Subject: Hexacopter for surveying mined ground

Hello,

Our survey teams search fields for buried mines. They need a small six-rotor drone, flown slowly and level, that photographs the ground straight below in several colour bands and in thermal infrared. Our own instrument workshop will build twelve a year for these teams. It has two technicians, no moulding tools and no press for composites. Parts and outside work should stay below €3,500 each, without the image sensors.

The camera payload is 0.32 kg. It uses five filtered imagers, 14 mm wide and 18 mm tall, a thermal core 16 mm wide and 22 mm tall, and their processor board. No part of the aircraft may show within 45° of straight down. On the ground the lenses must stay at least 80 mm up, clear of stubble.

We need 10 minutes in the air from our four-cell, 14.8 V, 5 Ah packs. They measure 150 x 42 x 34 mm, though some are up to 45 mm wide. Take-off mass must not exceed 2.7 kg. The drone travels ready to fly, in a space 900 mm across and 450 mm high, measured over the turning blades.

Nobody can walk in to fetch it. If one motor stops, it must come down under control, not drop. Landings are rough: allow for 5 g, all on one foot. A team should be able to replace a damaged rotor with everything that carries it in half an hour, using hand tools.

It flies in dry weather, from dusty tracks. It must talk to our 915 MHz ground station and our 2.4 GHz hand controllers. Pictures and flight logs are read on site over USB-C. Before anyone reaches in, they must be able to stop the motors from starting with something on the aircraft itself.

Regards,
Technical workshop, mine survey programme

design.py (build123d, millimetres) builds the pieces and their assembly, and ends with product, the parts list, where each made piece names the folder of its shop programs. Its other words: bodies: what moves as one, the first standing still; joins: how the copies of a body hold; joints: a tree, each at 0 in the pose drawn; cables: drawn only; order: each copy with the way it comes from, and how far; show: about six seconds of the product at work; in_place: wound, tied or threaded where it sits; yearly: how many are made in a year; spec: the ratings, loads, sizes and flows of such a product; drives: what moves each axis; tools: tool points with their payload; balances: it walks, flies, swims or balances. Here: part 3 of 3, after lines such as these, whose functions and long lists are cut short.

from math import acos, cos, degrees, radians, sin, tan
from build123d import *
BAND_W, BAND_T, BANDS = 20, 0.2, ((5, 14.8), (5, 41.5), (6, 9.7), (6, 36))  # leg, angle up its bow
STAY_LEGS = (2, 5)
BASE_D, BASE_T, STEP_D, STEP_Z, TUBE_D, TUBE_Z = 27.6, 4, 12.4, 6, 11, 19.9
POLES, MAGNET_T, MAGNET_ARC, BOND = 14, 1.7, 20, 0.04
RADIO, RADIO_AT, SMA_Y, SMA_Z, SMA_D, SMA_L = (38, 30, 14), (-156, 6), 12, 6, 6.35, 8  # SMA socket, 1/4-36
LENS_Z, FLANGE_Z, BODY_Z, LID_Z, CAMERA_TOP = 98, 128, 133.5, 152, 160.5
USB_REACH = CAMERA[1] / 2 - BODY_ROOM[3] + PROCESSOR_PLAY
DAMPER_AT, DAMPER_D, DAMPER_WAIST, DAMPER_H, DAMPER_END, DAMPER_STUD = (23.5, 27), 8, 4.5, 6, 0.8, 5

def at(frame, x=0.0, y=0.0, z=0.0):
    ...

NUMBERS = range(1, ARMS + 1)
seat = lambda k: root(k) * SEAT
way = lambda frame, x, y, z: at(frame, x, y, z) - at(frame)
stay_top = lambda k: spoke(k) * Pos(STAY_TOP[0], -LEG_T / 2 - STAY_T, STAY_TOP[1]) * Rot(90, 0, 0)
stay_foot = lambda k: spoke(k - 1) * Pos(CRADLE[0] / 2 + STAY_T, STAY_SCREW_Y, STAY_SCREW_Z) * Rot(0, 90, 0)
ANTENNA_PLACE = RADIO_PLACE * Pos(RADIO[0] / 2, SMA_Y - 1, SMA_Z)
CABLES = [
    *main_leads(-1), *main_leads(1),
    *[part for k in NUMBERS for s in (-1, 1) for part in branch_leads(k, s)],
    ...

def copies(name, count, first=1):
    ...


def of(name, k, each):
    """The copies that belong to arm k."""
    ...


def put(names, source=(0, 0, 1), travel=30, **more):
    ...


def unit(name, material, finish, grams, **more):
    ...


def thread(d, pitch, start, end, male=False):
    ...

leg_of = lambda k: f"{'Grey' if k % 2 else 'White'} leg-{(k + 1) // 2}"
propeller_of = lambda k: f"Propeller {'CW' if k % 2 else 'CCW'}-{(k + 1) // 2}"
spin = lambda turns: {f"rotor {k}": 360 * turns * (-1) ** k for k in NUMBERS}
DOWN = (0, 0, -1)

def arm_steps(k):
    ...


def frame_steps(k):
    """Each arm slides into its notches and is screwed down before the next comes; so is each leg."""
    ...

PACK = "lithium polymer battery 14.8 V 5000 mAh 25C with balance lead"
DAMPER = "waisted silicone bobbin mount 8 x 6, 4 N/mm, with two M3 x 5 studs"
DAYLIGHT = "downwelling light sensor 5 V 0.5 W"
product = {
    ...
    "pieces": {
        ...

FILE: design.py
        "Telemetry radio": unit("telemetry radio 915 MHz 5 V 1 W", "ABS", "black plastic", 16,
                                threads=[thread(SMA_D, 0.706, (RADIO[0] / 2, SMA_Y - 1, SMA_Z), (RADIO[0] / 2 + SMA_L, SMA_Y - 1, SMA_Z), True)]),
        "Antenna": unit("rod antenna 915 MHz with SMA elbow", "TPE", "black plastic", 9, threads=[thread(SMA_D, 0.706, (2, 0, 0), (SMA_L, 0, 0))]),
        "Receiver": unit("control receiver 2.4 GHz 5 V 0.3 W", "ABS", "black plastic", 5),
        "Light sensor": unit(DAYLIGHT, "ABS", "white plastic", 24),
        "Light sensor cap": unit(DAYLIGHT, "ABS", "#2c2c2e plastic", 8),
        "Foam tape": unit("double-sided foam tape 30 x 20 x 1.5", "foam", "dark grey plastic", 0.3),
        "Damping ball": unit("hollow damping ball 10 x 7, 0.8 N/mm, for 5 mm holes in 2 mm plates", "silicone", "black rubber", 0.3),

        "Damper": unit(DAMPER, "silicone", "black rubber", 0.1),
        "Damper stud": unit(DAMPER, "stainless steel 304", "stainless steel", 0.55, threads=[thread(3, 0.5, (0, 0, 0), (0, 0, -DAMPER_STUD), True)]),
        "Mast pin": unit("spring pin ISO 8752 1.5 x 10", "stainless steel 304", "stainless steel", 0.09),
        "Spacer": unit("nylon spacer 6 x 3.2 x 3", "PA6", "black plastic", 0.1),
        "Battery": unit(PACK, "lithium polymer", "#26242c plastic", 479),
        "Battery cap": unit(PACK, "PVC", "#f2dc18 plastic", 1),
        "Battery strap": unit("hook-and-loop battery strap 16 x 250 with a rubber grip face", "fabric", "black plastic", 3),
        "Battery tape": unit("cloth adhesive tape 35 wide", "fabric", "#f0ece8 plastic", 1.5),
        "Main plug": unit("EC5 plug pair 120 A, wrapped in masking tape", "PA6", "#d8a850 plastic", 13),  # both halves as one
        "Balance plug": unit("JST-XH five-way balance plug", "PA6", "white plastic", 0.5),
        "Red band": unit("vinyl adhesive tape 20 wide", "PVC", "#c42c30 plastic", 0.3, flexible=True),
        "Leg wrap": unit("insulating adhesive tape 25 wide", "PVC", "black plastic", 0.8, flexible=True),
        "Under wrap": unit("insulating adhesive tape 18 wide", "PVC", "black plastic", 0.3, flexible=True),
        "Radio tape": unit("insulating adhesive tape 25 wide", "PVC", "#23232b plastic", 0.8, flexible=True),
        "Mast tape": unit("insulating adhesive tape 19 wide", "PVC", "black plastic", 0.15, flexible=True),
        "Imager": unit("filtered camera module 1280 x 960 with lens, 0.4 W", "ABS", "black plastic", 6),
        "Thermal core": unit("thermal camera core with lens, 0.6 W", "aluminium", "dark grey paint", 12),
        "Processor": unit("image processor module 5 V 4 W with heat sink, USB-C socket and spacers", "FR4", "#23402c plastic", 52),
        "Gap pad": unit("self-adhesive thermal gap pad 24 x 24 x 2, 3 W/mK", "silicone", "grey rubber", 3),
        "Converter": unit("step-down converter 14.8 V to 5 V 3 A with its plug, wrapped in tape", "FR4", "black plastic", 12),
        "Arm insert": {"bought": "INSERT M3x4"},
        "Cradle insert": {"bought": "INSERT M3x4"},
        "Leg insert": {"bought": "INSERT M3x6"},
        "Leg washer": {"bought": "ISO7089 M3"},
        "Arm screw": {"bought": "ISO7380 M3x6"},
        "Deck screw": {"bought": "ISO7380 M3x6"},
        "Cradle screw": {"bought": "ISO7380 M3x6"},
        "Motor screw": {"bought": "ISO7380 M3x8"},
        "Inner leg screw": {"bought": "ISO7380 M3x16"},
        "Board screw": {"bought": "ISO7380 M3x12"},
        "Mount screw": {"bought": "ISO7380 M3x12"},
        "Camera screw": {"bought": "ISO7380 M3x5"},
        "Outer leg screw": {"bought": "ISO7380 M3x20"},
        "Propeller screw": {"bought": "ISO4762 M3x8", "finish": "blackened steel"},
        "Processor screw": {"bought": "ISO4762 M2x8"},
        "Camera bolt": {"bought": "ISO4762 M2.5x30"},
        "Stay screw": {"bought": "TAPPING 2.9x9.5"},
        "Case screw": {"bought": "TAPPING 2.2x9.5"},
        "Head screw": {"bought": "TAPPING 2.2x6.5", "finish": "stainless steel"},
        "Damper nut": {"bought": "ISO4032 M3"},
        "Board nut": {"bought": "ISO10511 M3"},
        "Mount nut": {"bought": "ISO10511 M3"},
    },
    "bodies": {"frame": ["Lower plate-1"], **{f"rotor {k}": [
        *[f"{name}-{k}" for name in ("Bell", "Magnet ring", "Shaft", "Grub screw", "Wave washer", "Shim", "Clip", "Propeller plate")], propeller_of(k),
        *of("Magnet", k, POLES), *of("Bearing inner ring", k, 2), *of("Propeller screw", k, 2)] for k in NUMBERS}},
    # Every screw that runs in metal without a lock nut is set with thread locker, which no join names
    "joins": [
        *[join for k in NUMBERS for join in (
            *[[c, f"Arm-{k}", "glue"] for c in of("Carbon rod", k, 2)],
            *[[c, f"Arm-{k}", "press"] for c in of("Arm insert", k, 4) + of("Leg insert", k, 2) + of("Motor sleeve", k, 4)],  # knurled, and melted in
            *[[c, f"Motor base-{k}", "press"] for c in of("Bearing outer ring", k, 2)],
            [f"Stator-{k}", f"Motor base-{k}", "glue"], [f"Shaft-{k}", f"Bell-{k}", "press"], [f"Magnet ring-{k}", f"Bell-{k}", "glue"],
            *[[c, f"Magnet ring-{k}", "glue"] for c in of("Magnet", k, POLES)], [f"Clip-{k}", f"Shaft-{k}", "snap"],
            [f"Branch plug-{k}", f"Branch socket-{k}", "press"], [f"Servo plug-{k}", "Servo header-1", "press"],  # plugs, held by their contacts
            [f"Cable tie-{k}", f"Arm-{k}", "tie"], [f"Cable tie-{k}", f"Shrink sleeve-{k}", "tie"],
            [f"Shrink sleeve-{k}", f"Speed controller-{k}", "glue"])],
        *[[c, leg_of(k), "glue"] for c, (k, _) in zip(copies("Red band", 4), BANDS)], *[[c, leg_of(1), "glue"] for c in [*copies("Leg wrap", 3), "Under wrap-1"]],
        *[[c, "Flight board-1", "solder"] for c in ["Servo header-1", "Safety switch-1", "Supply socket-1", *copies("Socket", 5)]], ["Light pipe-1", "Controller lid-1", "glue"],
        *[[c, "Distribution board-1", "solder"] for c in ("Supply socket-2", "Camera socket-1")],
        *[[c, other, "snap"] for c in copies("Damping ball", 4) for other in ("Upper plate-1", "Controller base-1")],
        ["Socket-6", "Satellite board-1", "solder"], ["Patch antenna-1", "Satellite board-1", "solder"],
        *[[c, other, "press"] for c, seat_of in zip(copies("Mast pin", 2), ("Mast foot-1", "Mast head-1")) for other in (seat_of, "Mast-1")],
        ["Radio tape-1", "Telemetry radio-1", "glue"], ["Radio tape-1", "Arm-1", "glue"],
        *[[c, "Mast-1", "glue"] for c in copies("Mast tape", 2)],
        *[[f"Foam tape-{n}", c, "glue"] for n, pair in enumerate((("Arm-1", "Telemetry radio-1"), ("Arm-4", "Receiver-1"), ("Arm-2", "Receiver-2"), ("Upper plate-1", "Light sensor-1")), 1) for c in pair],
        *[[c, "Cradle-1", "press"] for c in copies("Cradle insert", 8)],  # knurled, and melted in
        ["Battery strap-1", "Cradle-1", "tie"], ["Battery strap-1", "Battery-1", "tie"],
        ["Battery tape-1", "Cradle-1", "glue"], ["Battery tape-1", "Battery cap-1", "glue"],
        *[[c, "Lens housing-1", "glue"] for c in [*copies("Imager", 5), "Thermal core-1"]], ["Gap pad-1", "Processor-1", "glue"],
        ["Converter-1", "Processor-1", "press"],  # a plug, held by its spring contacts
    ],
    "joints": [{"name": f"rotor {k}", "type": "hinge", "on": "frame", "moves": f"rotor {k}", "at": list(at(seat(k), 0, 0, TUBE_Z / 2)), "axis": list(way(seat(k), 0, 0, 1))} for k in NUMBERS],
    # Direct drive, 920 rpm/V: 0.0104 N m an ampere, 11.5 A for good and 15 A at the peak, 8,500 rpm under the propeller.
    # Each rotor lifts 4.1 N at 6,200 rpm in hover, and 7.7 N at full speed
    "drives": [{"joint": f"rotor {k}", "by": [f"Stator-{k}", f"Magnet ring-{k}"], "rated": 0.12, "peak": 0.155, "speed": 51000, "brake": False} for k in NUMBERS],
    "tools": [{"on": "Lens housing-1", "at": [0, 0, LENS_Z], "payload_kg": 0.32}],
    "balances": True,
    "cables": CABLES,
    "order": [
        *[step for k in NUMBERS for step in arm_steps(k)],
        {"group": "distribution board", "steps": [{"put": ["Distribution board-1"]}, put(["Supply socket-2", "Camera socket-1"])]},  # its pigtails are soldered on here, at the bench
        {"group": "flight board", "steps": [{"put": ["Flight board-1"]}, put(["Servo header-1", "Safety switch-1", "Supply socket-1", *copies("Socket", 5)])]},
        {"group": "controller", "steps": [{"put": ["Controller base-1"]}, put("@flight board"), put("Controller lid-1"), put(copies("Case screw", 4)), put("Light pipe-1")]},
        {"group": "deck", "steps": [
            {"put": ["Upper plate-1"]}, put("Mast foot-1"), put(copies("Mount screw", 2)), put(copies("Mount nut", 2), DOWN, 12),
            put(copies("Damping ball", 4), travel=8), put("@controller")]},
        {"group": "mast head", "steps": [{"put": ["Satellite board-1"]}, put("Patch antenna-1"), put("Socket-6", DOWN), put("Mast head-1", DOWN), put(copies("Head screw", 2))]},
        {"group": "camera", "steps": [
            {"put": ["Lens housing-1"]}, put([*copies("Imager", 5), "Thermal core-1"], travel=45), put("Camera body-1"),
            {"put": ["Processor-1"], "path": [[0, USB_REACH + 0.2, 0], [0, 0, 30]]}, put(copies("Processor screw", 4)),
            put("Gap pad-1"), put("Camera lid-1"), put(copies("Camera bolt", 4), DOWN, 40),
            *[put([f"Damper-{n}", *of("Damper stud", n, 2)], travel=12) for n in range(1, 5)], put("Camera carrier-1"), put(copies("Damper nut", 4), travel=8)]},
        {"group": "cradle", "steps": [{"put": ["Cradle-1"]}, put(copies("Cradle insert", 4), travel=8), put(copies("Cradle insert", 4, 5), DOWN, 8)]},
        {"put": ["Lower plate-1"]}, put(copies("Spacer", 4)), put("@distribution board"), put(copies("Board screw", 4), DOWN), put(copies("Board nut", 4)),
        *[step for k in NUMBERS for step in frame_steps(k)],
        put("@cradle", DOWN, 240), put(copies("Cradle screw", 4)),
        put("White stay-1", way(stay_top(2), 0, 0, 1)), put("Grey stay-1", way(stay_top(5), 0, 0, 1)),
        *[put(c, way(place, 0, 0, 1), 15) for c, place in zip(copies("Stay screw", 4), [place(k) for k in STAY_LEGS for place in (stay_top, stay_foot)])],
        put("@deck"), put(copies("Deck screw", 12)), put("Mast-1"), put("Mast pin-1", (-1, 0, 0), 15), put("@mast head"), put("Mast pin-2", (-1, 0, 0), 15),
        {"put": copies("Mast tape", 2), "in_place": "wound"},
        put(copies("Foam tape", 4)), put(["Telemetry radio-1", *copies("Receiver", 2)]), put(["Light sensor-1", "Light sensor cap-1"]),
        put("Antenna-1", way(ANTENNA_PLACE, 1, 0, 0), 8), {"put": ["Radio tape-1"], "in_place": "wound"},
        # Each signal lead is wound on its ring while its crimped contacts are still bare; then they are pushed into the plug's housing
        put(copies("Lead tag", 2)), put(copies("Ferrite ring", 6), (0, -1, 0)), *[put(c, (0, -1, 0), 8) for c in copies("Servo plug", 6)],
        put("@camera", DOWN, 170), put(copies("Camera screw", 4), DOWN, 70),
        put("Converter-1", (1, 0, 0), 10), *[{"put": [c], "in_place": "wound"} for c in ["Under wrap-1", *copies("Leg wrap", 3), *copies("Red band", 4)]],
        put(["Battery-1", "Battery cap-1"], (0, -1, 0), 160), {"put": ["Battery strap-1"], "in_place": "threaded"}, put("Battery tape-1", (0, -1, 0), 60), put("Balance plug-1", DOWN),
        *[step for k in NUMBERS for up in [way(seat(k), 0, 0, 1)] for step in (put(propeller_of(k), up), put(f"Propeller plate-{k}", up), put(of("Propeller screw", k, 2), up))],
        put("Main plug-1", (0, -1, 0)),
    ],
    "show": [{"move": spin(1), "seconds": 1.5}, {"move": spin(9), "seconds": 3.5, "steady": True}, {"move": spin(10), "seconds": 1}],
    "spec": {"grams": 2500, "volts": 14.8, "watts": 377, "run_hours": 0.157,
             "loads": [{"on": "Motor base-1", "newtons": 10, "way": list(way(seat(1), 0, 0, 1))},
                       {"on": "Lens housing-1", "newtons": 16, "way": [0, 0, -1]}]},  # the payload in a landing at 5 g
}
